# Product brief: wall-mounted controller for vibratory feeders

**Who and why**
- Factories feed small parts from bowl and in-line feeders driven by an electromagnet. Started at full power, a feeder hammers and throws parts.
- They need a controller, in its own box, that switches the feeder, sets its feed rate and starts it gently.

**What it must do**
- Drive coils up to 15 A continuously from 115 V, 60 Hz, in air up to 40 °C.
- Give 60 or 120 pulses a second, chosen at installation.
- Ramp up over an adjustable time, up to at least 1.5 s.
- Let the operator set the feed rate by hand and return to a noted setting in ten steps.
- Also start and stop from a 24 V DC signal, isolated from the mains.

**Where it lives**
- Wall or machine frame, on four 1/4 in bolts at 222.3 x 101.6 mm.
- Dust and splashes: IP54.
- At most 270 x 210 x 165 mm, controls included, and 4 kg.
- 1/2 in conduit (22.2 mm hole), cut on site.

**Safety and service**
- Opens only with a tool. The cover stays with the box, clear of the field wiring, with no loose fasteners.
- Box and cover bonded to earth within 0.1 ohm.
- Set-up is done live, so fingers must not reach live parts then.

**Business**
- 1,200 a year; a middle-priced product.
- Made by a sheet-metal and electrical assembly shop. No drawing dies; money for one small mould.

**Design reasoning**

## What 15 A means for the box

The feeder takes 115 V x 15 A = 1,725 VA. The box must pass that on and lose very little, because it is sealed and stands in 40 °C air.

| Way to set the power | At the brief's limits | Verdict |
|---|---|---|
| Series resistor | dropping only 20 V at 15 A makes 300 W of heat | cannot be sealed in |
| Variable transformer | one for 15 A weighs more than the 4 kg allowed for everything | too heavy |
| Triac, phase-angle control | about 1 V x 15 A = 15 W | chosen |

The triac can also skip every other half cycle, which gives 60 or 120 pulses a second, and advance its firing slowly, which gives the soft start. One board does both. A 20 A fuse runs at three quarters of its rating.

## Getting 15 W out of a sealed box

The back stands only 2 mm off the wall, so little air passes it. The lid faces the room, so the triac goes behind the lid.

A moulded plastic lid would be in the way of the heat. A 3 mm wall at 0.2 W/mK under a 102 x 120 mm spreader adds 1.2 K/W, or 18 K. Steel 2 mm thick adds almost nothing, and it needs no large mould.

The triac sits on a 2 mm aluminium chassis that spreads the heat over the lid, with grease on both faces. Four studs on a 44 mm square press the chassis to the lid round the triac. I estimate 4 K/W from junction to air: 40 + 15 x 4 = 100 °C, against a limit of 125 °C.

## Stacking the depth

The lid's inside face is 121 mm from the wall. From there inward:

- The chassis is 46 mm deep. The switch's tabs end 19 mm short of the board, which leaves room for terminals and wire.
- 10 mm standoffs carry the board on the chassis's lips.
- 22 mm pillars carry a clear guard over the board. Its sides pass the board's edges and end 1.1 mm short of the chassis's lips. If they ended below the board, an 8 mm gap under the lips would let a fingertip in.
- The guard's outer face is 41.9 mm from the wall. The studs that hold the field terminal block and its cover end at 38.5 mm, so 3.4 mm stays free.

The terminal block stands on a panel in the back of the box. Its barriers are 9.6 mm apart, which lets a fingertip reach the screws from above, so a clear cover lies over the block and reaches 8 mm past it on both sides. The panel ends 35 mm short of each end wall, which leaves a bay for conduit, cables and earth studs.

## A lid that seals and stays attached

| Closure | For | Against |
|---|---|---|
| Loose lid, screws all round | simple sheet | about seven screws at 100 mm spacing round a 669 mm seal; the lid hangs on its wires |
| Latches through the lid | quick | each adds a hole to seal |
| Hinge and two outside clamps | nothing pierces the seal | more small parts |

I take the third. The body's walls step in by 4.5 mm near the top, so that their 1.5 mm rim meets the middle of a 10 mm wide gasket. Without the step, the gasket would run into the lid's skirt. The gasket is 6 mm thick and is squeezed by 2 mm, a third.

I estimate 170 N to squeeze it. The load acts 79 mm from the hinge and the clamps hold at 162 mm, so they carry 170 x 79/162 = 83 N, or 41 N each. The hinge carries the other 87 N.

Each clamp hooks 4 mm over the lid's lip. Its foot lands flat on a bracket, which fixes the squeeze whatever the screw torque. The screw pulls 6.5 mm from the clamp's tail and the hook up to 16.5 mm, so it needs at most 41 x 16.5/6.5 = 104 N. An M5 at 0.5 N m, beyond the drag of its locking patch, gives about 0.5/(0.2 x 0.005) = 500 N. Loosened three quarters of a turn, the clamp slides out 8 mm along its slot and clears the lip by 4 mm. The screw can stay in. At 10 mm long it would end flush with its weld nut and could be taken right out, so it is 20 mm long, with a nut on its end and the end peened over. That stops it after five turns.

## Controls the operator can return to

A 20 A toggle under a rubber boot switches the feeder. The knob turns a sealed potentiometer through 300 degrees. Eleven ticks at 30 degrees on its dial give ten steps, read against a drilled mark in the lid.

## Pieces, materials and processes

At 1,200 a year, laser and press brake suit the sheet-metal pieces.

| Piece | Material | Process and what it asks |
|---|---|---|
| Wrapper, end walls | steel DC01, 1.5 mm | laser, fold, seam-weld, powder coat; one bend radius |
| Lid | steel DC01, 2 mm | laser, fold; mitred corners welded and dressed |
| Mounting flanges, clamp brackets | steel DC01, 2 mm | laser, brackets folded; holes clear of bends |
| Clamps | steel DC01, 2 mm | laser, fold, zinc-plate |
| Hinge leaves | steel S235, 1.5 mm | notch and curl; play between knuckles |
| Hinge pin | stainless 304 wire | cut, head, pinch the tip |
| Inner panel | galvanised DX51D, 2 mm | laser; stud holes drilled |
| Chassis | aluminium 5052-H32, 2 mm | laser, fold, drill; a bending alloy |
| Gasket | closed-cell foam | steel-rule die; even thickness |
| Touch guard | flame-retardant polycarbonate, 1 mm | steel-rule die, bent hot; wide webs |
| Block cover | flame-retardant polycarbonate, 1 mm | steel-rule die; left flat |
| Control board | FR4, 1.6 mm | etched, drilled and soldered; 2 oz copper |
| Knob | phenolic | pressed round its insert; draft, ribs along the pull |
| Knob insert | brass C360 | turned |
| Dial | aluminium 6061-T6 | turned, ticks engraved |
| Knob cap, legend plate | aluminium 5052-H32, 0.8 mm | laser; cap polished, plate painted |

The knob takes the one small mould.

**Bought:** toggle and boot, 250 kilohm potentiometer and thread seal, 40 A isolated triac, six-way 30 A terminal block, hot-surface label, studs, standoffs, pillars, spacers, nuts and screws.

## Order of assembly

1. Weld flanges, standoffs, earth studs, hinge leaf, brackets and end walls to the wrapper. Weld the other leaf and the studs to the lid. Coat both.
2. Fit the panel with its terminal block.
3. Glue the gasket into the lid. Bolt in the chassis with the triac, then the toggle, potentiometer, board and pillars.
4. With the lid beside the box, connect the loom that crosses the hinge. Fit the guard, the hot-surface label, the knob and the block's cover.
5. Hang the lid, push in the pin and pinch its tip. Fit clamps and screws. Run a nut onto each screw's end and peen the end over it.

## Check against the brief

The end covers over live parts and the guard over the hot part of the lid, both asked for below, are still missing from the model that follows. They hold up its release.

| Target | Verdict |
|---|---|
| 15 A continuous at 40 °C | to be tested; junction estimated at 100 °C |
| 60 or 120 pulses a second | to be tested; selector on the board |
| Ramp of at least 1.5 s | to be tested; designed for 0 to 2 s |
| Feed rate in ten steps | met: eleven ticks over 300 degrees |
| Isolated 24 V run signal | to be tested; it has its own two terminals |
| Bolt pattern | met: 222.3 x 101.6 mm, 7.9 mm holes |
| IP54 | to be tested; it also depends on the installer's conduit fitting |
| 270 x 210 x 165 mm | met: 241.2 x 180.9 x 147.7 mm; 188.9 mm wide with the clamps slid out |
| 4 kg | met on estimate: about 3 kg |
| Conduit cut on site | met: 35 mm bay at each end |
| Tool to open, cover attached, nothing loose | met: it takes a screwdriver, the lid swings 187 degrees on its hinge, and a peened-on nut keeps each clamp screw in |
| Earth bond of 0.1 ohm | to be tested; the 430 mm wire across the hinge adds 0.43 m x 5.2 milliohm/m = 2 milliohm, the joints the rest |
| No live part within reach during set-up | **missed**: five 7 mm holes take the screwdriver, the guard closes both sides and the field block has a cover, but guard and chassis are open at both ends, where the leads turn round the board; the ends must be closed, with gaps for the loom too small for a finger, and the shape that clears the leads, the bay's cables and the body's rim as the lid swings has to be worked out; the reach under the edges of the block's cover is also to be tested |
| 1,200 a year, middle price | not costed; pieces, bought parts and labour have to be priced before release |

Other trade-offs and open points:

- At a steady 15 A, I estimate the lid over the triac 40 K above the room. That is 80 °C in a 40 °C plant, too hot to touch, so a 30 mm hot-surface label sits there, just above the controls. A label does not stop a burn, so this stays open: the lid needs a vented guard standing off it there, whose shape and effect on the cooling have to be worked out before release. The lid's temperature, and that of the triac behind it, have to be tested at 15 A and 40 °C.
- The toggle does not isolate the field terminals, so a disconnect must stand nearby.
- The end lips of the shut lid overhang the mounting bolts, so these are driven with the lid open.
- The guard comes off to change the fuse, and the block's cover, with its two nuts, to connect the field wires. Both are done with the supply off.

design.py (build123d, millimetres) builds the pieces and their assembly, and ends with product, the parts list, where each made piece names the folder of its shop programs. Its other words: bodies: what moves as one, the first standing still; joins: how the copies of a body hold; joints: a tree, each at 0 in the pose drawn; after: joints that move first; holds_by: the pair that keeps a setting, or hand, or load; stops: copies that meet at the end of a range; order: each copy with the way it comes from, and how far; show: about six seconds of the product at work; stands: false if it is held, hung or bolted down; mounted: what a wall, door or bench holds; set: formed after fitting; flexes: a piece that bends as the hinge; yearly: how many are made in a year; spec: the ratings, loads, sizes and flows of such a product; harnesses: wires and cables with their ends, holds and runs, cut to length. Part 1 of 2:

FILE: design.py
"""Soft-start vibratory feeder controller, 115 V 15 A, in a hinged and clamped steel box."""
from math import atan, cos, degrees, radians, tan

from build123d import *


# Body: drawn on its back, bolted to a wall in use. It is sold without cable holes; the installer punches 22.2 for 1/2 in conduit.
WIDTH, LENGTH, TOP = 152.4, 203.2, 123
WALL, PLATE, BEND, SEAM = 1.5, 2, 1.5, 0.25
SHOULDER, NECK, NECK_ANGLE = 105.5, 4.5, 35
NECK_TOP = SHOULDER + NECK / tan(radians(NECK_ANGLE))
FLOOR, CEILING = PLATE + WALL, TOP - PLATE
GASKET_T, GASKET_W, GASKET_R, SQUEEZE = 6, 10, 3, 2
SEAL_W, SEAL_L = WIDTH - 2 * NECK - WALL, LENGTH - 2 * NECK - WALL
RIM = CEILING - GASKET_T + SQUEEZE
FLANGE_W, FLANGE_OUT, FLANGE_LAP, FLANGE_R = 127, 19, 16, 8
MOUNT_X, MOUNT_Y, MOUNT_D = 101.6, 222.3, 7.9  # for 1/4 in bolts

# Lid and continuous hinge
LEAF_T, LEAF_W, CURL_R, CURL = 1.5, 12, 1.75, 290
HINGE_L, KNUCKLES, KNUCKLE_PLAY = 200, 8, 0.4
KNUCKLE_R, KNUCKLE_PITCH = CURL_R + LEAF_T, HINGE_L / KNUCKLES
KNUCKLE_L = KNUCKLE_PITCH / 2 - KNUCKLE_PLAY
KNUCKLE_Y = [(KNUCKLE_PLAY - HINGE_L) / 2 + i * KNUCKLE_PITCH for i in range(KNUCKLES)]
PIN_D, PIN_HEAD_D, PIN_HEAD = 3.2, 4.5, 0.8
PIN_L, PIN_FLAT = HINGE_L - KNUCKLE_PLAY, (1.8, 4.5, 3)  # the pinched tip: thick, wide, long
HINGE = (-WIDTH / 2 - KNUCKLE_R, 0, 107.5)
LID_X, LID_Y = WIDTH / 2 + LEAF_T + PLATE, LENGTH / 2 + LEAF_T + PLATE
LIP_Z, LIP, LIP_INSET, LIP_TAPER = 112, 6, 14.5, 6
SKIRT_Z = LIP_Z + BEND
EDGE_R = PLATE + BEND
SIDE_SKIRT = LID_Y - PLATE - SEAM  # half its length, between the end skirts
KNEE = [i / 4 for i in range(5)]  # stations round a quarter bend
CORNER_MITRE = [LID_X - EDGE_R * (1 - cos(radians(90 * turned))) for turned in KNEE]  # half the end bend's length at each
DRAIN_D, DRAIN_PITCH, DRAIN_Z = 3.5, 42, 113.8
LID_SWING = 180 + degrees(atan((2 * CURL_R - PLATE) / LEAF_W))

# Lid clamps, measured from their screws
CLAMP_X, CLAMP_PITCH, SHELF_Z, WELD_NUT_H = LID_X + 12, 92, 103, 6
BRACKET_W, BRACKET_H, LEG_W, GUIDE_H, GUIDE_IN, GUIDE_PLAY = 30, 26, 21, 6, 9, 0.8
CLAMP_W, NOSE_Z = BRACKET_W - 2 * PLATE - GUIDE_PLAY, LIP_Z - SHELF_Z
NOSE, THROAT, TAIL, HOOK, CHEEK_H, TAIL_H, TOE, TOE_W = 10, 5, 6.5, 1, 13.5, 8, 13, 14
SLOT_W, SLIDE, SCREW_D, SCREW_PITCH = 5.5, 8, 5, 0.8
SLOT_L = SLIDE + SCREW_D
SCREW_L, SCREW_TURNS, STOP_NUT = 20, 5, (8, 4.7)  # a nut on the screw's end stops it after these turns

# Controls
TOGGLE_X, CONTROL_Y, CONTROL_PITCH = -29.2, -36, 50.8
KNOB_X = TOGGLE_X + CONTROL_PITCH
TOGGLE_THREAD, POT_THREAD, BUSH_PITCH = 11.91, 9.53, 0.794  # 15/32-32 UNS and 3/8-32 UNEF
TOGGLE_HOLE, POT_HOLE, NUT_T, NUT_AF, LOCK_T = 12.5, 10, 2.4, 14.3, 0.5
KEYWAY_W, KEYWAY_FLOOR, KEY_PLAY = 1.9, 4.9, 0.25  # in the 15/32 in bushing
SEAL_D, SEAL_RING, SEAL_BORE, SEAL_T, SEAL_LIP = 15.9, 11.8, 9.1, 2, 2.5  # the lip also grips the 3/8 in thread
POT_TAB, TAB_HOLE = 11, 3.5
LEGEND_W, LEGEND_L, LEGEND_T, LEGEND_SHIFT = 32, 41.5, 0.8, 3
BOOT_AF, BOOT_HEX, BOOT_TURN, BOOT_STEPS = 17, 4.2, -20, [(14, 6.3), (10.5, 8.2)]
WAIST_D, WAIST_Z, SLEEVE_D = 6.5, 6, 7.8
PIVOT, LEVER_L, THROW = 1, 19, 14
BOOT_WALL, BOOT_SQUEEZE = 1, 0.5
INDEX_R, INDEX_D = 25.4, 2.7
LABEL, LABEL_T = 30, 0.2  # hot-surface warning, over the triac
KNOB_Z, KNOB_H, KNOB_D, DRAFT = TOP + 1.2, 23.5, 22.6, 1.2
RIBS, RIB_D, RIB_H = 32, 1.3, 18.5
DIAL_D, DIAL_H, DIAL_RIM, DIAL_LAND, DIAL_BORE = 37.5, 3.2, 0.8, 24, 21
TICKS, TICK_STEP, TICK_FROM, TICK_TO, TICK_D, TICK_DEPTH = 11, 30, 14, 17, 1, 0.25
SETTING = 68  # degrees turned up from zero
CAP_D, CAP_T, GLUE_GAP = 18.4, 0.8, 0.15
RECESS_D, RECESS_H = 17.5, 7
INSERT_D, INSERT_Z, INSERT_L, BORE_D, BORE_L = 15, 5, 14, 6.35, 10  # for a 1/4 in shaft
PILOT_D, PILOT_L, POINT = 6.2, 10.6, 0.3
SHAFT_D, SET_SCREW_Z, SET_SCREW_HOLE = 6.31, 10.5, 4.2

# Power module behind the lid
CHASSIS_W, CHASSIS_L, CHASSIS_H, CHASSIS_LIP, CHASSIS_BEND = 110, 120, 46, 17, 2
BOARD_W, BOARD_T, POST_X, POST_Y, POST_D, POST_L = 100, 1.6, 88, 104, 4.2, 10
WEB_W, POST_Z = CHASSIS_W - 2 * (PLATE + CHASSIS_BEND), CEILING - CHASSIS_H + PLATE
BOARD_Z = POST_Z - POST_L
TRIAC_X, TRIAC_Y, TRIAC_PITCH, TRIAC_BASE = -5, 15, 30, 2  # RD91 case
TRIAC_TABS = {"A2": (-7, 0, 6.3), "A1": (0, 4, 6.3), "G": (7, 0, 4.8)}  # x, y, width
TIE_Y, TIE_DROP, TIE_SLOT, TIE_PITCH = 48, 24, (6, 2.5), 7
FIXING_PITCH, FIXING_HOLE, WASHER_T = 44, 5.5, 0.8  # four weld studs round the triac
STUD_D, EARTH_TAB = 4, 18
GUARD_T, GUARD_H, GUARD_BEND, PILLAR_L, GUARD_HOLE, DRIVER_HOLE = 1, 32, 1, 22, 3.6, 7
GUARD_W = BOARD_W + 2 * GUARD_T + 1  # its sides pass the board's edges and end just short of the chassis's lips
GUARD_Z = BOARD_Z - BOARD_T - LOCK_T - PILLAR_L - GUARD_T
SETTERS = {"MIN": (41.8, -35.5), "MAX": (41.8, -23.5), "SOFT": (41.8, -11.5), "60/120": (22, 10.8), "LOCAL": (42.3, 42)}

# Inner panel, field terminals and earth
PANEL_W, PANEL_L, PANEL_EDGE, PANEL_R, PANEL_HOLE, SPACER_H = 124, 130, 8, 4, 4.5, 10
PANEL_TOP = FLOOR + SPACER_H + PLATE
BLOCK_X, BLOCK_Y, BLOCK_PITCH, BLOCK_ROWS, BLOCK_H = 15, 12, 11.1, 12.7, 8
WAYS = 6  # line, neutral, feeder return, feeder, and two for the run signal
COVER_W, COVER_LIFT, BLOCK_NUT_TOP = 44, 2, PANEL_TOP + BLOCK_H + 5  # the lift clears the block's jumper
BODY_EARTH, LID_EARTH = (-10, 84, FLOOR), (-10, 74, CEILING)
SUPPLY_EARTH, FEEDER_EARTH = (30, -83, FLOOR), (-10, -83, FLOOR)
PANEL_TIE = (-55, -26)

CONTROL_HOLES = [(TOGGLE_X, CONTROL_Y, TOGGLE_HOLE), (KNOB_X, CONTROL_Y, POT_HOLE)]
TRIAC_STUDS = [(TRIAC_X + s * TRIAC_PITCH / 2, TRIAC_Y) for s in (-1, 1)]
CORNERS = [(-1, -1), (1, -1), (1, 1), (-1, 1)]
POSTS = [(i * POST_X / 2, j * POST_Y / 2) for i, j in CORNERS]
SPACERS = [(i * (PANEL_W / 2 - PANEL_EDGE), j * (PANEL_L / 2 - PANEL_EDGE)) for i, j in CORNERS]
BLOCK_STUDS = [(BLOCK_X, BLOCK_Y + s * (WAYS + 1) * BLOCK_PITCH / 2) for s in (-1, 1)]
FIXINGS = [(TRIAC_X + i * FIXING_PITCH / 2, TRIAC_Y + j * FIXING_PITCH / 2) for i, j in CORNERS]
CHASSIS_HOLES = [*CONTROL_HOLES, (KNOB_X + POT_TAB, CONTROL_Y, TAB_HOLE), *[(x, y, FIXING_HOLE) for x, y in (*FIXINGS, LID_EARTH[:2])]]
UP, DOWN = (Align.CENTER, Align.CENTER, Align.MIN), (Align.CENTER, Align.CENTER, Align.MAX)


# Middle lines of the folded sections
def wall_line(size):
    u = (size - WALL) / 2
    return [(u, SHOULDER), (u - NECK, NECK_TOP), (u - NECK, RIM)]


def lip_line(edge):
    u = edge - PLATE / 2
    return [(u, TOP - PLATE / 2), (u, LIP_Z - PLATE / 2), (edge + LIP, LIP_Z - PLATE / 2)]


def both_sides(line):
    return [(-u, z) for u, z in reversed(line)] + line


WRAPPER_LINE = both_sides([((WIDTH - WALL) / 2, FLOOR - WALL / 2), *wall_line(WIDTH)])
END_LINE = [((LENGTH - WALL) / 2, PLATE), *wall_line(LENGTH)]
LID_ACROSS = [(PLATE / 2 - LID_X, SKIRT_Z), (PLATE / 2 - LID_X, TOP - PLATE / 2), *lip_line(LID_X)]
LID_ALONG = both_sides(lip_line(LID_Y))
BRACKET_BACK = (WIDTH + PLATE) / 2 - CLAMP_X
BRACKET_LINE = [(BRACKET_BACK, -BRACKET_H), (BRACKET_BACK, -PLATE / 2), (TAIL, -PLATE / 2)]
GUIDE_LINE = both_sides([((BRACKET_W - PLATE) / 2, z) for z in (-PLATE / 2, GUIDE_H)])
CLAMP_LINE = both_sides([((CLAMP_W - PLATE) / 2, z) for z in (PLATE / 2, CHEEK_H)])
GUARD_LINE = both_sides([((GUARD_W - GUARD_T) / 2, z) for z in (GUARD_T / 2, GUARD_H)])
LEG_X, LEG_Z = (CHASSIS_W - PLATE) / 2, PLATE / 2 - CHASSIS_H
CHASSIS_LINE = both_sides([(LEG_X, -PLATE / 2), (LEG_X, LEG_Z), (CHASSIS_W / 2 - CHASSIS_LIP, LEG_Z)])


def folded(line, thickness, radius=BEND):
    """The section of a sheet that is folded along a middle line."""
    with BuildSketch() as sheet:
        with BuildLine():
            FilletPolyline(line, radius=radius + thickness / 2)
        trace(line_width=thickness)
    return sheet.sketch


def necked(half, shift):
    """The outline of a wall, which steps in at the shoulder."""
    return both_sides([(half, PLATE), (half, SHOULDER + shift), (half - NECK, NECK_TOP + shift), (half - NECK, RIM)])


MITRE = WALL / 2 * tan(radians(NECK_ANGLE / 2))
SIDE_OUTLINE, END_OUTLINE = necked(LENGTH / 2 - WALL, -MITRE - 3 * SEAM), necked(WIDTH / 2, MITRE)


def make_wrapper():
    with BuildPart() as part:
        with BuildSketch(Plane.XZ):
            add(folded(WRAPPER_LINE, WALL))
        extrude(amount=LENGTH / 2, both=True)
        with BuildSketch(Plane.YZ):
            Polygon(SIDE_OUTLINE, align=None)
        extrude(amount=WIDTH, both=True, mode=Mode.INTERSECT)
    return part.part


def make_end_wall():
    with BuildPart() as part:
        with BuildSketch(Plane.XZ):
            add(folded(END_LINE, WALL))
        extrude(amount=WIDTH, both=True)
        with BuildSketch(Plane.YZ) as outline:
            Polygon(END_OUTLINE, align=None)
            fillet(outline.vertices().group_by(Axis.Y)[0], BEND + WALL)
        extrude(amount=LENGTH, both=True, mode=Mode.INTERSECT)
    return part.part


def make_flange():
    with BuildPart() as part:
        with BuildSketch() as outline:
            with Locations((0, (FLANGE_OUT - FLANGE_LAP) / 2)):
                Rectangle(FLANGE_W, FLANGE_OUT + FLANGE_LAP)
            fillet(outline.vertices().group_by(Axis.Y)[-1], FLANGE_R)
            with Locations((0, (MOUNT_Y - LENGTH) / 2)), GridLocations(MOUNT_X, 0, 2, 1):
                Circle(MOUNT_D / 2, mode=Mode.SUBTRACT)
        extrude(amount=PLATE)
    return part.part


def knee(x, z, side, lengths):
    """A quarter bend of the lid about (x, z), whose length changes as it turns."""
    with BuildPart() as part:
        for turned, length in zip(KNEE, lengths):
            with BuildSketch(Pos(x, 0, z) * Rot(0, -90 * turned, 0)), Locations((side * (BEND + PLATE / 2), 0)):
                Rectangle(PLATE, length)
        loft()
    return part.part


def lip(edge, half):
    """The lip under a skirt; it ends in slants, short of the corners."""
    root, neck = 2 * (half - LIP_INSET), 2 * (half - LIP_INSET - LIP_TAPER / 2)
    bend = knee(edge + BEND, SKIRT_Z, -1, [root - LIP_TAPER * turned for turned in KNEE])
    with BuildPart() as part:
        add(bend)
        with BuildSketch(Plane.XY.offset(LIP_Z)):
            Polygon((edge + BEND, 0), (edge + LIP, 0), (edge + LIP, (neck - LIP_TAPER) / 2), (edge + BEND, neck / 2), align=None)
            mirror(about=Plane.XZ)
        extrude(amount=PLATE, dir=(0, 0, -1))
    return part.part


def make_lid():  # its four corner seams are welded shut and dressed round; the beads are not drawn
    side_lip, end_lip = lip(LID_X, LID_Y), lip(LID_Y, LID_X)
    end_bend = knee(LID_Y - EDGE_R, TOP - EDGE_R, 1, [2 * half for half in CORNER_MITRE])  # it runs on over the corners
    with BuildPart() as part:
        with BuildSketch(Plane.XZ):
            add(folded(both_sides([(LID_X - PLATE / 2, z) for z in (TOP - PLATE / 2, SKIRT_Z)]), PLATE))
        extrude(amount=LID_Y - EDGE_R, both=True)
        with BuildSketch(Plane.XY.offset(SKIRT_Z)):
            with GridLocations(0, 2 * LID_Y - PLATE, 1, 2):
                Rectangle(2 * LID_X, PLATE)
            with GridLocations(2 * LID_X - PLATE, 0, 2, 1):
                Rectangle(PLATE, 2 * SIDE_SKIRT)
        extrude(amount=TOP - EDGE_R - SKIRT_Z)
        add(side_lip)
        with PolarLocations(0, 2, 90):
            add([end_bend, end_lip])
        with BuildSketch(Plane.XZ):
            with Locations((0, DRAIN_Z)), GridLocations(DRAIN_PITCH, 0, 2, 1):
                Circle(DRAIN_D / 2)
        extrude(amount=LID_Y + LIP, both=True, mode=Mode.SUBTRACT)
        for x, y, d in CONTROL_HOLES:
            with Locations((x, y, TOP)):
                Hole(d / 2)
        with Locations((KNOB_X, CONTROL_Y + INDEX_R, TOP)):  # the dial is read against this drill point
            Cone(0, INDEX_D / 2, POINT * INDEX_D, align=DOWN, mode=Mode.SUBTRACT)
    return part.part


def make_hinge_leaf():
    with BuildPart() as part:
        with BuildSketch(*[Plane.XZ.offset(-y) for y in KNUCKLE_Y]):
            with BuildLine():
                middle = CURL_R + LEAF_T / 2
                Line((middle, -KNUCKLE_R), (middle, 0))
                CenterArc((0, 0), middle, 0, CURL)
            trace(line_width=LEAF_T)
        extrude(amount=KNUCKLE_L, dir=(0, 1, 0))
        with Locations((middle, 0, -KNUCKLE_R)):
            Box(LEAF_T, HINGE_L - KNUCKLE_PLAY, LEAF_W - KNUCKLE_R, align=DOWN)
    return part.part


def make_hinge_pin():
    with BuildPart() as part:
        Cylinder(PIN_D / 2, PIN_L)
        with Locations((0, 0, PIN_L / 2)):
            Cylinder(PIN_HEAD_D / 2, PIN_HEAD, align=UP)
        with Locations((0, 0, -PIN_L / 2)):
            Box(*PIN_FLAT, align=DOWN)
    return part.part


def make_gasket():
    with BuildPart() as part:
        with BuildSketch():
            RectangleRounded(SEAL_W + GASKET_W, SEAL_L + GASKET_W, GASKET_R)
            RectangleRounded(SEAL_W - GASKET_W, SEAL_L - GASKET_W, GASKET_R, mode=Mode.SUBTRACT)
        extrude(amount=GASKET_T)
    return part.part


def guide_outline():
    with BuildSketch() as outline:
        with Locations((-GUIDE_IN, -PLATE)):
            Rectangle(GUIDE_IN + TAIL, PLATE + GUIDE_H, align=Align.MIN)
        fillet(outline.vertices().group_by(Axis.Y)[-1], 1)
    return outline.sketch


def make_clamp_bracket():  # a shelf with two guides that keep the clamp square
    guide = guide_outline()
    with BuildPart() as part:
        with BuildSketch(Plane.YZ):
            add(folded(GUIDE_LINE, PLATE))
        extrude(amount=BRACKET_W, both=True)
        with BuildSketch(Plane.XZ):
            add(guide)
        extrude(amount=BRACKET_W, both=True, mode=Mode.INTERSECT)
        with BuildSketch(Plane.XZ):
            add(folded(BRACKET_LINE, PLATE))
        extrude(amount=LEG_W / 2, both=True)
        Hole(SLOT_W / 2)
    return part.part


def cheek_outline():
    with BuildSketch() as outline:
        Polygon((-THROAT, 0), (TAIL, 0), (TAIL, TAIL_H), (-THROAT, CHEEK_H), (-NOSE, CHEEK_H), (-NOSE, NOSE_Z),
                (PLATE - NOSE, NOSE_Z), (PLATE + HOOK - NOSE, NOSE_Z + HOOK), (-THROAT, NOSE_Z + HOOK), align=None)
        fillet(outline.vertices().filter_by_position(Axis.Y, NOSE_Z + HOOK, CHEEK_H), 1)
    return outline.sketch


def toe_outline():
    with BuildSketch() as outline:
        with Locations((-TOE / 2, 0)):
            RectangleRounded(TOE, TOE_W, PLATE)
    return outline.sketch


def make_clamp():  # a channel whose cheeks hook over the lid's lip; the toe under the hooks keeps it upright
    cheek, toe = cheek_outline(), toe_outline()
    with BuildPart() as part:
        with BuildSketch(Plane.YZ):
            add(folded(CLAMP_LINE, PLATE))
        extrude(amount=TOE, both=True)
        with BuildSketch(Plane.XZ):
            add(cheek)
        extrude(amount=CLAMP_W, both=True, mode=Mode.INTERSECT)
        extrude(toe, amount=PLATE)
        with BuildSketch(), Locations((-SLIDE / 2, 0)):
            SlotOverall(SLOT_L, SLOT_W)
        extrude(amount=PLATE, mode=Mode.SUBTRACT)
    return part.part


def make_panel(drilled=True):
    with BuildPart() as part:
        with BuildSketch():
            RectangleRounded(PANEL_W, PANEL_L, PANEL_R)
            with Locations(PANEL_TIE), GridLocations(TIE_PITCH, 0, 2, 1):  # bridge for a cable tie
                SlotOverall(*TIE_SLOT, rotation=90, mode=Mode.SUBTRACT)
        extrude(amount=PLATE)
        with Locations(SPACERS):
            Hole(PANEL_HOLE / 2)
        if drilled:
            with Locations(BLOCK_STUDS):
                Hole(STUD_D / 2)
    return part.part


def web_outline():
    """The flat of the chassis that lies on the lid, with its earth tab and a key for the toggle."""
    with BuildSketch() as outline:
        Rectangle(WEB_W, CHASSIS_L)
        with Locations((LID_EARTH[0], CHASSIS_L / 2)):
            SlotCenterToCenter(2 * LID_EARTH[1] - CHASSIS_L, EARTH_TAB, rotation=90)
        for x, y, d in CHASSIS_HOLES:
            with Locations((x, y)):
                Circle(d / 2, mode=Mode.SUBTRACT)
        with Locations((TOGGLE_X, CONTROL_Y + KEYWAY_FLOOR + KEY_PLAY)):
            Rectangle(KEYWAY_W - KEY_PLAY, PLATE, align=UP[1:])
    return outline.sketch


def make_chassis():  # spreads the triac's heat into the lid, with thermal grease on both faces of the web
    web = web_outline()
    with BuildPart() as part:
        with BuildSketch(Plane.XZ):
            add(folded(CHASSIS_LINE, PLATE, CHASSIS_BEND))
            Rectangle(WEB_W, 2 * PLATE, mode=Mode.SUBTRACT)
        extrude(amount=CHASSIS_L / 2, both=True)
        extrude(web, amount=-PLATE)
        with Locations(TRIAC_STUDS):
            Hole(STUD_D / 2, PLATE)
        with Locations([(x, y, LEG_Z) for x, y in POSTS]):
            Hole(POST_D / 2, PLATE)
        with BuildSketch(Plane.YZ.offset(-CHASSIS_W / 2)):  # bridge for a cable tie
            with Locations((TIE_Y, -TIE_DROP)), GridLocations(0, TIE_PITCH, 1, 2):
                SlotOverall(*TIE_SLOT)
        extrude(amount=PLATE, mode=Mode.SUBTRACT)
    return part.part


def make_guard():  # keeps fingers off the live board; trimmers and selectors are set through its holes
    with BuildPart() as part:
        with BuildSketch(Plane.XZ):
            add(folded(GUARD_LINE, GUARD_T, GUARD_BEND))
        extrude(amount=CHASSIS_L / 2, both=True)
        with Locations(POSTS):
            Hole(GUARD_HOLE / 2)
        with Locations(*SETTERS.values()):
            Hole(DRIVER_HOLE / 2)
    return part.part


def make_block_cover():  # keeps fingers off the field terminals; wires leave under its long edges
    with BuildPart() as part:
        Box(COVER_W, (WAYS + 2) * BLOCK_PITCH, GUARD_T, align=UP)
        with GridLocations(0, (WAYS + 1) * BLOCK_PITCH, 1, 2):
            Hole(PANEL_HOLE / 2)
    return part.part


def make_board():
    with BuildPart() as part:
        Box(BOARD_W, CHASSIS_L, BOARD_T, align=UP)
        with Locations(POSTS):
            Hole(1.6)
    return part.part


def make_legend_plate():
    with BuildPart() as part:
        with Locations((0, LEGEND_SHIFT)):
            Box(LEGEND_W, LEGEND_L, LEGEND_T, align=UP)
        Hole(TOGGLE_HOLE / 2)
    return part.part


def make_knob(drilled=True):
    with BuildPart() as part:
        with BuildSketch(Plane.XY.offset(DIAL_H)):
            Circle(KNOB_D / 2)
        extrude(amount=KNOB_H - DIAL_H, taper=DRAFT)
        fillet(part.edges().sort_by(Axis.Z)[-1], 0.8)
        with Locations((0, 0, DIAL_H)), PolarLocations(KNOB_D / 2, RIBS):
            Cone(RIB_D / 2, RIB_D / 2 - 0.2, 2 * RIB_H, rotation=(0, -DRAFT, 0))
        split(bisect_by=Plane.XY.offset(DIAL_H))
        with BuildSketch(Plane.XY.offset(DIAL_H)):  # spigot for the dial
            Circle(DIAL_BORE / 2 - GLUE_GAP)
        extrude(amount=-DIAL_H, taper=DRAFT)
        with BuildSketch():  # room for the bushing nut
            Circle(RECESS_D / 2)
        extrude(amount=RECESS_H, taper=DRAFT, mode=Mode.SUBTRACT)
        with Locations((0, 0, KNOB_H)):
            Hole(CAP_D / 2 + GLUE_GAP, CAP_T)
        with Locations((0, 0, INSERT_Z)):
            Cylinder(INSERT_D / 2, INSERT_L, align=UP, mode=Mode.SUBTRACT)
        if drilled:
            with BuildSketch(Plane.XZ), Locations((0, SET_SCREW_Z)):
                Circle(SET_SCREW_HOLE / 2)
            extrude(amount=-KNOB_D, mode=Mode.SUBTRACT)
    return part.part


def make_knob_insert(drilled=True):
    with BuildPart() as part:
        Cylinder(INSERT_D / 2, INSERT_L, align=UP)  # its diamond knurl is drawn plain
        Hole(BORE_D / 2, BORE_L)
        Hole(PILOT_D / 2, PILOT_L)
        with Locations((0, 0, PILOT_L)):
            Cone(PILOT_D / 2, 0, POINT * PILOT_D, align=UP, mode=Mode.SUBTRACT)
        if drilled:
            with BuildSketch(Plane.XZ), Locations((0, SET_SCREW_Z - INSERT_Z)):
                Circle(2)  # M4
            extrude(amount=-INSERT_D, mode=Mode.SUBTRACT)
    return part.part


DIAL_SLOPE = (DIAL_H - DIAL_RIM) / ((DIAL_D - DIAL_LAND) / 2)
TICK_LINE = [(r, 0, DIAL_RIM + (DIAL_D / 2 - r) * DIAL_SLOPE + TICK_D / 2 - TICK_DEPTH) for r in (TICK_FROM, TICK_TO)]
ZERO_TICK = 90 - SETTING


def make_dial():
    with BuildPart() as tick:
        with BuildLine():
            line = Line(TICK_LINE)
        with Locations(Plane(line @ 0, z_dir=line % 0)):
            Cylinder(TICK_D / 2, line.length, align=UP)
            with Locations((0, 0, 0), (0, 0, line.length)):
                Sphere(TICK_D / 2)
    with BuildPart() as part:
        with BuildSketch(Plane.XZ):
            Polygon((DIAL_BORE / 2, 0), (DIAL_D / 2, 0), (DIAL_D / 2, DIAL_RIM), (DIAL_LAND / 2, DIAL_H),
                    (DIAL_BORE / 2, DIAL_H), align=None)
        revolve(axis=Axis.Z)
        with PolarLocations(0, TICKS, ZERO_TICK, TICKS * TICK_STEP):
            add(tick.part, mode=Mode.SUBTRACT)
    return part.part


def make_knob_cap():
    with BuildPart() as part:
        Cylinder(CAP_D / 2, CAP_T, align=UP)
    return part.part


# Bought parts: outsides only, with lock washers drawn flat and plain
TOGGLE_SEAT, TOGGLE_CASE, TOGGLE_BUSH = -LEGEND_T - 2 * PLATE - 2 * NUT_T, (16, 29, 19), 11.9
TOGGLE_TABS, TAB_L = {"1": (4, -10), "2": (-4, 10)}, 9
POT_CASE_D, POT_CASE_H, POT_BUSH, POT_SHAFT, POT_LUG, POT_LUG_PITCH = 28, 14, 9.5, 19, 20, 7
TRIAC_H = 13
LEVER = Pos(0, 0, PIVOT) * Rot(THROW, 0, 0)  # off


def make_toggle_switch():
    with BuildPart() as part:
        with Locations((0, 0, TOGGLE_SEAT)):
            Box(*TOGGLE_CASE, align=DOWN)
            Cylinder(TOGGLE_THREAD / 2, TOGGLE_BUSH, align=UP)
        with Locations((0, KEYWAY_FLOOR + 1, TOGGLE_SEAT)):
            Box(KEYWAY_W, 2, TOGGLE_BUSH, align=UP, mode=Mode.SUBTRACT)
        with Locations((0, 0, PIVOT - 3)):
            Cylinder(3.05, 10, align=UP, mode=Mode.SUBTRACT)
        with Locations((0, 0, TOGGLE_SEAT - TOGGLE_CASE[2])), Locations(*TOGGLE_TABS.values()):
            Box(0.8, 6.3, TAB_L, align=DOWN)
    return part.part


def make_toggle_lever():
    with BuildPart() as part:
        Cone(1.7, 2.85, LEVER_L + 2, align=UP)
        fillet(part.edges().sort_by(Axis.Z)[-1], 2.4)
        Sphere(3)
    return part.part


def make_boot():  # sold straight; drawn as the lever bends it
    nut = make_toggle_nut()
    with BuildPart() as part:
        with BuildSketch(Plane.XY.offset(-BOOT_SQUEEZE)) as base:  # its rim stands proud of the nut, and seals
            RegularPolygon(BOOT_AF / 2, 6, major_radius=False, rotation=BOOT_TURN)
            fillet(base.vertices(), 1.5)
        extrude(amount=BOOT_SQUEEZE + BOOT_HEX)
        fillet(part.edges().group_by(Axis.Z)[-1], 1)
        for d, height in BOOT_STEPS:
            Cylinder(d / 2, height, align=UP)
            fillet(part.edges().group_by(Axis.Z)[-1], 1.2)
        for wall, mode in ((0, Mode.ADD), (BOOT_WALL, Mode.SUBTRACT)):
            with Locations(LEVER * Pos(0, 0, LEVER_L)):
                Cone(WAIST_D / 2 - wall, SLEEVE_D / 2 - wall, LEVER_L - WAIST_Z + wall, align=DOWN, mode=mode)
                Sphere(SLEEVE_D / 2 - wall, arc_size1=0, align=UP, mode=mode)
        for d, height in BOOT_STEPS:
            Hole(d / 2 - BOOT_WALL, height - BOOT_WALL)
        with Locations((0, 0, 0), (0, 0, -NUT_T)):
            add(nut, rotation=(0, 0, BOOT_TURN), mode=Mode.SUBTRACT)
    return part.part


def make_potentiometer():
    with BuildPart() as part:
        Cylinder(POT_CASE_D / 2, POT_CASE_H, align=DOWN)
        Cylinder(POT_THREAD / 2, POT_BUSH, align=UP)
        Cylinder(BORE_D / 2, POT_BUSH, align=UP, mode=Mode.SUBTRACT)
        with Locations((POT_TAB, 0)):
            Cylinder(1.5, 2, align=UP)
        with Locations((0, -POT_LUG + 5, -POT_CASE_H + 1)), GridLocations(POT_LUG_PITCH, 0, 3, 1):
            Box(3, 10, 0.6)
    return part.part


def make_triac():
    with BuildPart() as part:
        with BuildSketch():
            Polygon((-20, -3), (-5, -13), (5, -13), (20, -3), (20, 3), (5, 13), (-5, 13), (-20, 3), align=None)
            fillet(vertices(), 4)
            with GridLocations(TRIAC_PITCH, 0, 2, 1):
                Circle(2.15, mode=Mode.SUBTRACT)
        extrude(amount=-TRIAC_BASE)
        Cylinder(9.5, TRIAC_H, align=DOWN)
        for x, y, width in TRIAC_TABS.values():
            with Locations((x, y, -TRIAC_H)):
                Box(0.8, width, TAB_L, align=DOWN)
    return part.part


def way_y(way):
    return (way - (WAYS + 1) / 2) * BLOCK_PITCH


def make_terminal_block():
    with BuildPart() as part:
        Box(28, (WAYS + 2) * BLOCK_PITCH, BLOCK_H, align=UP)
        with GridLocations(0, BLOCK_PITCH, 1, WAYS + 1):
            Box(28, 1.5, BLOCK_H + 6, align=UP)
        with Locations((0, 0, BLOCK_H)), GridLocations(BLOCK_ROWS, BLOCK_PITCH, 2, WAYS):
            Cylinder(1.75, 1, align=UP)
            with Locations((0, 0, 1)):
                Cylinder(3.4, 2, align=UP)
        with Locations((-BLOCK_ROWS / 2, way_y(2.5), BLOCK_H)):  # the jumper over the barrier takes the feeder's return to neutral
            Box(6, 3.1, 6.8, align=UP)
        with GridLocations(0, (WAYS + 1) * BLOCK_PITCH, 1, 2):
            Hole(2.25)
    return part.part


def make_warning_label():
    with BuildPart() as part:
        Box(LABEL, LABEL, LABEL_T, align=UP)
    return part.part


def make_pillar():
    with BuildPart() as part:
        with BuildSketch():
            RegularPolygon(5.5 / 2, 6, major_radius=False)
        extrude(amount=PILLAR_L)
        Cylinder(1.5, 6, align=DOWN)
        with Locations((0, 0, PILLAR_L)):
            Hole(1.5, 8)
    return part.part


def make_round(d, height, bore=0):
    with BuildPart() as part:
        Cylinder(d / 2, height, align=UP)
        if bore:
            Hole(bore / 2)
    return part.part


def make_nut(d, flats, height):
    with BuildPart() as part:
        with BuildSketch():
            RegularPolygon(flats / 2, 6, major_radius=False)
            Circle(d / 2, mode=Mode.SUBTRACT)
        extrude(amount=height)
    return part.part


def make_toggle_nut():
    return make_nut(TOGGLE_THREAD, NUT_AF, NUT_T)


def make_screw(d, length):
    head_d, head_h = {3: (5.6, 2.4), 4: (8, 3.1), 5: (9.5, 3.7)}[d]
    with BuildPart() as part:
        Cylinder(head_d / 2, head_h, align=UP)
        fillet(part.edges().sort_by(Axis.Z)[-1], head_h / 2)
        Cylinder(d / 2, length, align=DOWN)
        with Locations((0, 0, head_h)), PolarLocations(0, 2, angular_range=180):
            Box(d, d / 5, head_h, mode=Mode.SUBTRACT)
    return part.part


def make_set_screw():
    with BuildPart() as part:
        Cylinder(2, 6, align=DOWN)
        with BuildSketch():
            RegularPolygon(1, 6, major_radius=False)
        extrude(amount=-2.3, mode=Mode.SUBTRACT)
    return part.part

BOOT_Z, WEB_Z = TOP + LEGEND_T, CEILING - PLATE
POT_Z = WEB_Z - LOCK_T
CLAMP_YS = (-CLAMP_PITCH / 2, CLAMP_PITCH / 2)
LUG_SEAT, LUG_T = LOCK_T + 3.2, 0.8  # an earth lug lies between nut and lock nut

if __name__ == "__main__":
    toggle, knob = Pos(TOGGLE_X, CONTROL_Y, BOOT_Z), Pos(KNOB_X, CONTROL_Y, KNOB_Z)
    pot, triac = Pos(KNOB_X, CONTROL_Y, POT_Z), Pos(TRIAC_X, TRIAC_Y, WEB_Z)
    ends, flip = (Rot(0, 0, 180), Rot(0, 0, 0)), Rot(180, 0, 0)
    studs = [Pos(BODY_EARTH), Pos(LID_EARTH) * flip, Pos(SUPPLY_EARTH), Pos(FEEDER_EARTH)]
    earths = [stud * Pos(0, 0, tab) for stud, tab in zip(studs, (0, PLATE, 0, 0))]  # on the lid, the washer bites the chassis's dry tab
    fixings = [Pos(x, y, CEILING) * flip for x, y in FIXINGS]
    ears = [triac * Pos(s * TRIAC_PITCH / 2, 0) * flip for s in (-1, 1)]
    nut = make_nut(4, 7, 3.2)
    lock_nut = nut + make_round(6.6, 5, 4)
    assembly = Compound(children=[
        make_wrapper(),  # Wrapper-1
        *[end * Rot(0, 0, 90) * make_end_wall() for end in ends],  # End wall
        *[end * Pos(0, LENGTH / 2) * make_flange() for end in ends],  # Mounting flange
        make_lid(),  # Lid-1
        *[Pos(HINGE) * Rot(a, 0, 0) * make_hinge_leaf() for a in (0, 180)],  # Hinge leaf
        Pos(HINGE) * Rot(90, 0, 0) * make_hinge_pin(),  # Hinge pin-1
        Pos(0, 0, CEILING - GASKET_T) * make_gasket(),  # Gasket-1
        *[Pos(CLAMP_X, y, SHELF_Z) * make_clamp_bracket() for y in CLAMP_YS],  # Clamp bracket
        *[Pos(CLAMP_X, y, SHELF_Z - PLATE) * flip * make_round(10, WELD_NUT_H, SCREW_D) for y in CLAMP_YS],  # Weld nut
        *[Pos(CLAMP_X, y, SHELF_Z) * make_clamp() for y in CLAMP_YS],  # Clamp
        *[Pos(CLAMP_X, y, SHELF_Z + PLATE) * make_screw(SCREW_D, SCREW_L) for y in CLAMP_YS],  # Clamp screw
        *[Pos(CLAMP_X, y, SHELF_Z - PLATE - WELD_NUT_H - SCREW_TURNS * SCREW_PITCH) * flip * make_nut(SCREW_D, *STOP_NUT) for y in CLAMP_YS],  # Stop nut
        *[Pos(x, y, FLOOR) * make_round(8, SPACER_H, 4) for x, y in SPACERS],  # Weld standoff
        Pos(0, 0, PANEL_TOP - PLATE) * make_panel(),  # Inner panel-1
        *[Pos(x, y, PANEL_TOP) * make_round(8, LOCK_T, 4.3) for x, y in SPACERS],  # Panel washer
        *[Pos(x, y, PANEL_TOP + LOCK_T) * make_screw(4, 8) for x, y in SPACERS],  # Panel screw
        Pos(BLOCK_X, BLOCK_Y, PANEL_TOP) * make_terminal_block(),  # Terminal block-1
        *[Pos(x, y, PANEL_TOP - PLATE) * make_round(STUD_D, 25) for x, y in BLOCK_STUDS],  # Block stud
        *[Pos(x, y, PANEL_TOP + BLOCK_H) * lock_nut for x, y in BLOCK_STUDS],  # Block nut
        *[Pos(x, y, BLOCK_NUT_TOP) * make_round(8, COVER_LIFT, 4.3) for x, y in BLOCK_STUDS],  # Cover spacer
        Pos(BLOCK_X, BLOCK_Y, BLOCK_NUT_TOP + COVER_LIFT) * make_block_cover(),  # Block cover-1
        *[Pos(x, y, BLOCK_NUT_TOP + COVER_LIFT + GUARD_T) * lock_nut for x, y in BLOCK_STUDS],  # Cover nut
        *[stud * make_round(STUD_D, 16) for stud in studs],  # Earth stud
        *[earth * make_round(8, LOCK_T, 4.3) for earth in earths],  # Toothed washer
        *[earth * Pos(0, 0, LOCK_T) * nut for earth in earths],  # Earth nut
        *[earth * Pos(0, 0, LUG_SEAT + lug) * lock_nut for earth, lug in zip(earths, (LUG_T, LUG_T, 0, 0))],  # Earth lock nut
        Pos(0, 0, CEILING) * make_chassis(),  # Chassis-1
        *[fixing * make_round(STUD_D, 10) for fixing in fixings],  # Chassis stud
        *[fixing * Pos(0, 0, PLATE) * make_round(9, WASHER_T, 4.3) for fixing in fixings],  # Chassis washer
        *[fixing * Pos(0, 0, PLATE + WASHER_T) * lock_nut for fixing in fixings],  # Chassis nut
        *[ear * Pos(0, 0, -PLATE) * make_round(STUD_D, 10) for ear in ears],  # Triac stud
        triac * make_triac(),  # Triac-1
        *[ear * Pos(0, 0, TRIAC_BASE) * lock_nut for ear in ears],  # Triac nut
        *[Pos(x, y, POST_Z) * flip * make_round(POST_D, POST_L, 3) for x, y in POSTS],  # Board standoff
        Pos(0, 0, BOARD_Z) * flip * make_board(),  # Control board-1
        *[Pos(x, y, BOARD_Z - BOARD_T) * flip * make_round(7, LOCK_T, 3.2) for x, y in POSTS],  # Board washer
        *[Pos(x, y, BOARD_Z - BOARD_T - LOCK_T) * flip * make_pillar() for x, y in POSTS],  # Guard pillar
        Pos(0, 0, GUARD_Z) * make_guard(),  # Touch guard-1
        *[Pos(x, y, GUARD_Z - LOCK_T) * make_round(7, LOCK_T, 3.2) for x, y in POSTS],  # Guard washer
        *[Pos(x, y, GUARD_Z - LOCK_T) * flip * make_screw(3, 6) for x, y in POSTS],  # Guard screw
        toggle * make_toggle_switch(),  # Toggle switch-1
        toggle * LEVER * make_toggle_lever(),  # Toggle lever-1
        Pos(TOGGLE_X, CONTROL_Y, WEB_Z - LOCK_T - NUT_T) * make_toggle_nut(),  # Backing nut-1
        Pos(TOGGLE_X, CONTROL_Y, WEB_Z - LOCK_T) * make_round(15.2, LOCK_T, 12.1),  # Toggle washer-1
        Pos(TOGGLE_X, CONTROL_Y, TOP) * make_legend_plate(),  # Legend plate-1
        Pos(TRIAC_X, TRIAC_Y, TOP) * make_warning_label(),  # Warning label-1
        toggle * Rot(0, 0, BOOT_TURN) * make_toggle_nut(),  # Boot nut-1
        toggle * make_boot(),  # Boot-1
        pot * make_potentiometer(),  # Potentiometer-1
        pot * make_round(SHAFT_D, POT_SHAFT),  # Potentiometer shaft-1
        pot * make_round(13, LOCK_T, 9.8),  # Lock washer-1
        Pos(KNOB_X, CONTROL_Y, TOP) * make_round(SEAL_D, SEAL_T, SEAL_RING),  # Seal ring-1
        Pos(KNOB_X, CONTROL_Y, TOP + (SEAL_T - SEAL_LIP) / 2) * make_round(SEAL_RING, SEAL_LIP, SEAL_BORE),  # Seal lip-1
        Pos(KNOB_X, CONTROL_Y, TOP + SEAL_T) * make_nut(POT_THREAD, NUT_AF, NUT_T),  # Bushing nut-1
        knob * make_knob(),  # Knob-1
        knob * Pos(0, 0, INSERT_Z) * make_knob_insert(),  # Knob insert-1
        knob * make_dial(),  # Dial-1
        knob * Pos(0, 0, KNOB_H - CAP_T) * make_knob_cap(),  # Knob cap-1
        knob * Pos(0, SHAFT_D / 2 + 6, SET_SCREW_Z) * Rot(-90, 0, 0) * make_set_screw(),  # Set screw-1
    ])


def copies(name, count):
    return [f"{name}-{i + 1}" for i in range(count)]


def in_box(name):
    return [f"{name}-{i}" for i in (1, 3, 4)]


def put(names, way=(0, 0, 1), travel=30):
    return {"put": [names] if isinstance(names, str) else names, "from": way, "travel": travel}


def thread(male, d, pitch, start, end):
    return [{"male": male, "d": d, "pitch": pitch, "from": [0, 0, start], "to": [0, 0, end]}]


def socket(reference, way, **more):
    return {"board": "Control board-1", "ref": reference, "out": way, **more}


def terminals(copy, by, way, pins):
    return {"on": copy, "by": by, "out": way, "pins": pins, "at": [sum(axis) / len(pins) for axis in zip(*pins.values())]}


def forks(*ways):
    pins = {str(way): [BLOCK_X - BLOCK_ROWS / 2, BLOCK_Y + way_y(way), PANEL_TOP + BLOCK_H] for way in ways}
    return terminals("Terminal block-1", "fork M3.5", LEFT, pins)


GREY, STEEL, ALUMINIUM = "#b7bfb0 paint", "steel DC01", "aluminium 5052-H32"
SWITCH, POT = "toggle switch SPST 20 A 125 V, 15/32-32 bushing", "potentiometer 250k 2 W sealed, 3/8-32 bushing"
BOOT = "toggle sealing boot 15/32-32, silicone with moulded-in nut"
SEAL = "bonded thread seal 3/8 in, steel ring with NBR lip"
LOCK_WASHER = {"material": "spring steel", "finish": "zinc steel", "grams": 0.2}
TOGGLE_NUT = {"bought": "panel nut 15/32-32", "material": "brass C360", "finish": "nickel", "grams": 1.3,
              "threads": thread(False, TOGGLE_THREAD, BUSH_PITCH, 0, NUT_T)}
BELOW, BACK, FRONT, LEFT, RIGHT = (0, 0, -1), (0, 1, 0), (0, -1, 0), (-1, 0, 0), (1, 0, 0)
OVER_LEVER, LEVER_FIRST = [[0, 0, 10], [0, -5, 20]], [[0, 0, -8], [0, 1.6, -10], [0, 0, -70]]
LOOSE, OUT, FULL = 270, SCREW_TURNS * 360, SETTING - (TICKS - 1) * TICK_STEP
TOGGLE_TAB_Z, TRIAC_TAB_Z = BOOT_Z + TOGGLE_SEAT - TOGGLE_CASE[2] - TAB_L + 2, WEB_Z - TRIAC_H - TAB_L + 2
LOOM_R = 5.7

HARNESSES = [
    {"name": "Toggle leads", "after": "Bushing nut-1",
     "ends": {"board": socket("J2", FRONT, after="Guard pillar-1"),
              "toggle": terminals("Toggle switch-1", "flag 6.3", FRONT,
                                  {pin: [TOGGLE_X + x, CONTROL_Y + y - 3, TOGGLE_TAB_Z] for pin, (x, y) in TOGGLE_TABS.items()})},
     "runs": [["board", 70, "toggle"]],
     "wires": [["LINE", "board.2", "toggle.2", "AWG12 black", 15], ["SWITCHED", "board.1", "toggle.1", "AWG12 black", 15]]},
    {"name": "Triac leads", "after": "Bushing nut-1",
     "ends": {"board": socket("J3", FRONT, after="Guard pillar-1"),
              **{end: terminals("Triac-1", f"flag {size}", FRONT, {pin: [TRIAC_X + x, TRIAC_Y + y - w / 2, TRIAC_TAB_Z]
                                                                   for pin, (x, y, w) in TRIAC_TABS.items() if w == size})
                 for end, size in (("triac", 6.3), ("gate", 4.8))}},
     "runs": [["board", 125, "triac"], ["board", 125, "gate"]],
     "wires": [["LOAD", "board.3", "triac.A2", "AWG12 orange", 15], ["HOT", "board.2", "triac.A1", "AWG12 black", 15],
               ["GATE", "board.1", "gate.G", "AWG20 violet", 0.1]]},
    {"name": "Potentiometer leads", "after": "Bushing nut-1",
     "ends": {"board": socket("J4", FRONT, after="Guard pillar-1"),
              "pot": terminals("Potentiometer-1", "solder", FRONT,
                               {str(i + 2): [KNOB_X + i * POT_LUG_PITCH, CONTROL_Y - POT_LUG, POT_Z - POT_CASE_H + 1] for i in (-1, 0, 1)})},
     "runs": [["board", 70, "pot"]],
     "wires": [[net, f"board.{i}", f"pot.{i}", f"AWG20 {colour}", 0.001]
               for i, (net, colour) in enumerate([("MIN", "brown"), ("WIPER", "yellow"), ("MAX", "blue")], 1)]},
    {"name": "Hinge loom", "after": "Guard pillar-1",  # connected with the lid beside the box; it lies in one wide loop along the hinge
     "ends": {"board": socket("J1", BACK), "input": socket("J5", BACK), "block": forks(1, 2, 4), "run": forks(5, 6),
              "lid": {"on": "Earth stud-2", "by": "ring M4", "at": Vector(LID_EARTH) - (0, 0, PLATE + LUG_SEAT), "out": LEFT, "row": BELOW},
              "box": {"on": "Earth stud-1", "by": "ring M4", "at": Vector(BODY_EARTH) + (0, 0, LUG_SEAT), "out": LEFT}},
     "holds": {"lid tie": {"tie": "Chassis-1", "at": [-CHASSIS_W / 2 - LOOM_R, TIE_Y, CEILING - TIE_DROP], "along": FRONT},
               "panel tie": {"tie": "Inner panel-1", "at": [*PANEL_TIE, PANEL_TOP + LOOM_R], "along": BACK}},
     "runs": [["board", 90, "lid tie"], ["input", 115, "lid tie"], ["lid", 60, "lid tie"],
              {"via": ["lid tie", 225, [-63, -78, 60], "panel tie"], "cover": "grey spiral"},
              ["panel tie", 70, "block"], ["panel tie", 100, "run"], ["panel tie", 145, "box"]],
     "wires": [["LINE", "board.1", "block.1", "AWG12 flex black", 15], ["LOAD", "board.2", "block.4", "AWG12 flex red", 15],
               ["N", "board.3", "block.2", "AWG14 flex white", 0.1],  # feeds only the control circuit
               ["RUN_A", "input.1", "run.5", "AWG20 flex blue", 0.01], ["RUN_B", "input.2", "run.6", "AWG20 flex blue", 0.01],
               ["PE", "lid.1", "box.1", "AWG12 flex green"]]},
]

product = {
    "name": "Soft-start vibratory feeder controller",
    "yearly": 1200,
    "pieces": {
        "Wrapper": {"folder": "wrapper", "material": STEEL, "finish": GREY},
        "End wall": {"folder": "end_wall", "material": STEEL, "finish": GREY},
        "Mounting flange": {"folder": "flange", "material": STEEL, "finish": GREY},
        "Lid": {"folder": "lid", "material": STEEL, "finish": GREY},
        "Hinge leaf": {"folder": "hinge_leaf", "material": "mild steel S235", "finish": GREY},
        "Hinge pin": {"folder": "hinge_pin", "material": "stainless steel 304", "finish": "stainless steel", "set": True},
        "Gasket": {"folder": "gasket", "material": "foam", "finish": "black foam"},  # closed-cell NBR sponge
        "Clamp bracket": {"folder": "clamp_bracket", "material": STEEL, "finish": GREY},
        "Clamp": {"folder": "clamp", "material": STEEL, "finish": "zinc steel"},
        "Inner panel": {"folder": "panel", "material": "galvanised steel DX51D", "finish": "zinc steel"},
        "Chassis": {"folder": "chassis", "material": ALUMINIUM, "finish": "aluminium"},
        "Control board": {"folder": "board", "material": "FR4", "finish": "green"},
        "Touch guard": {"folder": "guard", "material": "PC V0", "finish": "clear"},
        "Block cover": {"folder": "block_cover", "material": "PC V0", "finish": "clear"},
        "Legend plate": {"folder": "legend_plate", "material": ALUMINIUM, "finish": "black paint"},
        "Knob": {"folder": "knob", "material": "bakelite", "finish": "black plastic"},
        "Knob insert": {"folder": "knob_insert", "material": "brass C360", "finish": "brass"},
        "Dial": {"folder": "dial", "material": "aluminium 6061-T6", "finish": "aluminium"},
        "Knob cap": {"folder": "knob_cap", "material": ALUMINIUM, "finish": "aluminium"},
        "Toggle switch": {"bought": SWITCH, "material": "bakelite", "finish": "black plastic", "grams": 22,
                          "threads": thread(True, TOGGLE_THREAD, BUSH_PITCH, TOGGLE_SEAT, TOGGLE_SEAT + TOGGLE_BUSH)},
        "Toggle lever": {"bought": SWITCH, "material": "brass C360", "finish": "nickel", "grams": 3},
        "Potentiometer": {"bought": POT, "finish": "nickel", "grams": 25, "threads": thread(True, POT_THREAD, BUSH_PITCH, 0, POT_BUSH)},
        "Potentiometer shaft": {"bought": POT, "material": "brass C360", "finish": "nickel", "grams": 5},
        "Triac": {"bought": "triac BTA40-600B 40 A 600 V, isolated RD91 case", "finish": "black plastic", "grams": 20},
        "Terminal block": {"bought": "barrier terminal block 6-way 30 A 300 V, with a jumper on ways 2 and 3", "material": "bakelite",
                           "finish": "black plastic", "grams": 58},
        "Backing nut": TOGGLE_NUT,
        "Boot": {"bought": BOOT, "material": "silicone", "finish": "black rubber", "grams": 1.2},
        "Boot nut": {**TOGGLE_NUT, "bought": BOOT},
        "Bushing nut": {"bought": "panel nut 3/8-32", "material": "brass C360", "finish": "nickel", "grams": 1.4,
                        "threads": thread(False, POT_THREAD, BUSH_PITCH, 0, NUT_T)},
        "Seal ring": {"bought": SEAL, "material": STEEL, "finish": "zinc steel", "grams": 1.4},
        "Seal lip": {"bought": SEAL, "material": "rubber NBR", "finish": "black rubber", "grams": 0.1},
        "Lock washer": {"bought": "toothed lock washer 3/8 in", **LOCK_WASHER},
        "Toggle washer": {"bought": "toothed lock washer 15/32 in", **LOCK_WASHER},
        "Toothed washer": {"bought": "toothed lock washer M4", **LOCK_WASHER},
        "Panel washer": {"bought": "toothed lock washer M4", **LOCK_WASHER},
        "Earth stud": {"bought": "weld stud M4x16", "material": "mild steel S235", "finish": "copper", "grams": 1.6,
                       "threads": thread(True, STUD_D, 0.7, 0, 16)},
        "Chassis stud": {"bought": "weld stud M4x10", "material": "mild steel S235", "finish": "copper", "grams": 1,
                         "threads": thread(True, STUD_D, 0.7, 0, 10)},
        "Chassis washer": {"bought": "ISO7089 M4"},
        "Chassis nut": {"bought": "ISO10511 M4"},
        "Guard pillar": {"bought": "hex spacer M3 x 22, male-female", "material": "brass C360", "finish": "nickel", "grams": 4.6,
                         "threads": thread(True, 3, 0.5, 0, -6) + thread(False, 3, 0.5, PILLAR_L, PILLAR_L - 7)},
        "Weld standoff": {"bought": "weld standoff M4, 8 x 10", "material": "mild steel S235", "finish": GREY, "grams": 3,
                          "threads": thread(False, 4, 0.7, 0, SPACER_H)},
        "Weld nut": {"bought": "round weld nut M5, 10 x 6", "material": "mild steel S235", "finish": GREY, "grams": 3,
                     "threads": thread(False, SCREW_D, SCREW_PITCH, 0, WELD_NUT_H)},
        "Clamp screw": {"bought": "ISO7045 M5x20"},  # bought with a nylon locking patch
        "Stop nut": {"bought": "ISO4032 M5"},
        "Warning label": {"bought": "hot-surface warning label 30 x 30, polyester", "finish": "#f2c200 paint", "grams": 0.3},
        "Cover spacer": {"bought": "nylon spacer M4, 8 x 2", "finish": "black plastic", "grams": 0.1},
        "Cover nut": {"bought": "ISO10511 M4"},
        "Panel screw": {"bought": "ISO7045 M4x8"},
        "Block stud": {"bought": "STUD M4x25"},
        "Block nut": {"bought": "ISO10511 M4"},
        "Guard screw": {"bought": "ISO7045 M3x6"},
        "Guard washer": {"bought": "DIN137 M3"},
        "Board washer": {"bought": "DIN137 M3"},
        "Board standoff": {"bought": "STANDOFF M3x10"},
        "Triac stud": {"bought": "STUD M4x10"},
        "Triac nut": {"bought": "ISO10511 M4"},
        "Earth nut": {"bought": "ISO4032 M4"},
        "Earth lock nut": {"bought": "ISO10511 M4"},
        "Set screw": {"bought": "ISO4026 M4x6"},  # with a cup point and thread lock
    },
    "bodies": {
        "box": ["Wrapper-1"],
        "lid": ["Lid-1", "Hinge leaf-2", "Gasket-1", "Earth stud-2", "Toothed washer-2", "Earth nut-2", "Earth lock nut-2",
                "Chassis-1", "Triac-1", *copies("Triac stud", 2), *copies("Triac nut", 2), "Control board-1",
                *[copy for name in ("Chassis stud", "Chassis washer", "Chassis nut", "Board standoff", "Board washer", "Guard pillar",
                                    "Guard washer", "Guard screw") for copy in copies(name, 4)],
                "Touch guard-1", "Toggle switch-1", "Backing nut-1", "Toggle washer-1", "Legend plate-1", "Boot nut-1", "Boot-1",
                "Potentiometer-1", "Lock washer-1", "Seal ring-1", "Seal lip-1", "Bushing nut-1", "Warning label-1"],
        "lever": ["Toggle lever-1"],
        "knob": ["Potentiometer shaft-1", "Knob-1", "Knob insert-1", "Dial-1", "Knob cap-1", "Set screw-1"],
        **{f"screw {i}": [f"Clamp screw-{i}", f"Stop nut-{i}"] for i in (1, 2)},
        **{f"clamp {i}": [f"Clamp-{i}"] for i in (1, 2)},
    },
    "joins": [
        *[[name, "Wrapper-1", "weld"] for name in copies("End wall", 2)],  # continuous seam welds; the beads are not drawn
        *[[name, "Wrapper-1", "weld"] for name in copies("Mounting flange", 2) + copies("Clamp bracket", 2)],  # spot welds
        ["Hinge leaf-1", "Wrapper-1", "weld"],  # a 5 mm spot weld under each knuckle
        ["Hinge leaf-2", "Lid-1", "weld"],  # stitch welds from outside, along the skirt's edge between the knuckles
        *[[name, "Wrapper-1", "weld"] for name in copies("Weld standoff", 4)],  # stud welds
        *[[f"Earth stud-{i}", on, "weld"] for i, on in enumerate(("Wrapper-1", "Lid-1", "Wrapper-1", "Wrapper-1"), 1)],  # stud welds
        *[[name, "Lid-1", "weld"] for name in copies("Chassis stud", 4)],  # flangeless discharge studs, which leave the face unmarked
        *[[f"Weld nut-{i}", f"Clamp bracket-{i}", "weld"] for i in (1, 2)],  # projection welds
        *[[name, "Chassis-1", "press"] for name in copies("Board standoff", 4) + copies("Triac stud", 2)],  # self-clinching
        *[[name, "Inner panel-1", "press"] for name in copies("Block stud", 2)],  # self-clinching
        ["Hinge pin-1", "Hinge leaf-1", "stake"],  # head and pinched tip only keep it in; it may turn in both leaves
        *[[f"Stop nut-{i}", f"Clamp screw-{i}", "stake"] for i in (1, 2)],  # the screw's end is peened over the nut; the burr is not drawn
        ["Gasket-1", "Lid-1", "glue"],
        ["Warning label-1", "Lid-1", "glue"],
        ["Legend plate-1", "Lid-1", "glue"],  # its adhesive back carries the seal from boot to lid
        ["Dial-1", "Knob-1", "glue"], ["Knob cap-1", "Knob-1", "glue"],
        ["Knob-1", "Knob insert-1", "overmould"],
    ],
    "joints": [
        # The lever turns on the switch's own pivot; the boot only bends with it
        {"name": "power", "type": "hinge", "on": "lid", "moves": "lever", "at": [TOGGLE_X, CONTROL_Y, BOOT_Z + PIVOT], "axis": LEFT,
         "range": [0, 2 * THROW], "flexes": "Boot-1", "holds_by": ["Toggle switch-1", "Toggle lever-1"]},
        {"name": "feed rate", "type": "hinge", "on": "lid", "moves": "knob", "at": [KNOB_X, CONTROL_Y, TOP], "axis": [0, 0, 1],
         "range": [FULL, SETTING], "holds_by": ["Potentiometer-1", "Potentiometer shaft-1"]},
        *[{"name": f"screw {i}", "type": "screw", "on": "box", "moves": f"screw {i}", "at": [CLAMP_X, y, SHELF_Z],
           "axis": [0, 0, 1], "pitch": SCREW_PITCH, "range": [0, OUT]} for i, y in enumerate(CLAMP_YS, 1)],
        *[{"name": f"clamp {i}", "type": "slide", "on": "box", "moves": f"clamp {i}", "at": [CLAMP_X, y, SHELF_Z], "axis": RIGHT,
           "range": [0, SLIDE], "after": {f"screw {i}": LOOSE}, "holds_by": [f"Clamp screw-{i}", f"Clamp-{i}"]}
          for i, y in enumerate(CLAMP_YS, 1)],
        {"name": "lid", "type": "hinge", "on": "box", "moves": "lid", "at": HINGE, "axis": FRONT, "range": [0, LID_SWING],
         "after": {"screw 1": LOOSE, "screw 2": LOOSE, "clamp 1": SLIDE, "clamp 2": SLIDE}, "holds_by": "hand"},
    ],
    "stops": [{"joint": "lid", "at": 0, "between": ["Gasket-1", "Wrapper-1"]},
              {"joint": "lid", "at": LID_SWING, "between": ["Lid-1", "Hinge leaf-1"]},
              *[{"joint": f"screw {i}", "at": OUT, "between": [f"Stop nut-{i}", f"Weld nut-{i}"]} for i in (1, 2)],
              *[{"joint": f"clamp {i}", "at": at, "between": [f"Clamp-{i}", f"Clamp screw-{i}"]} for i in (1, 2) for at in (0, SLIDE)]],
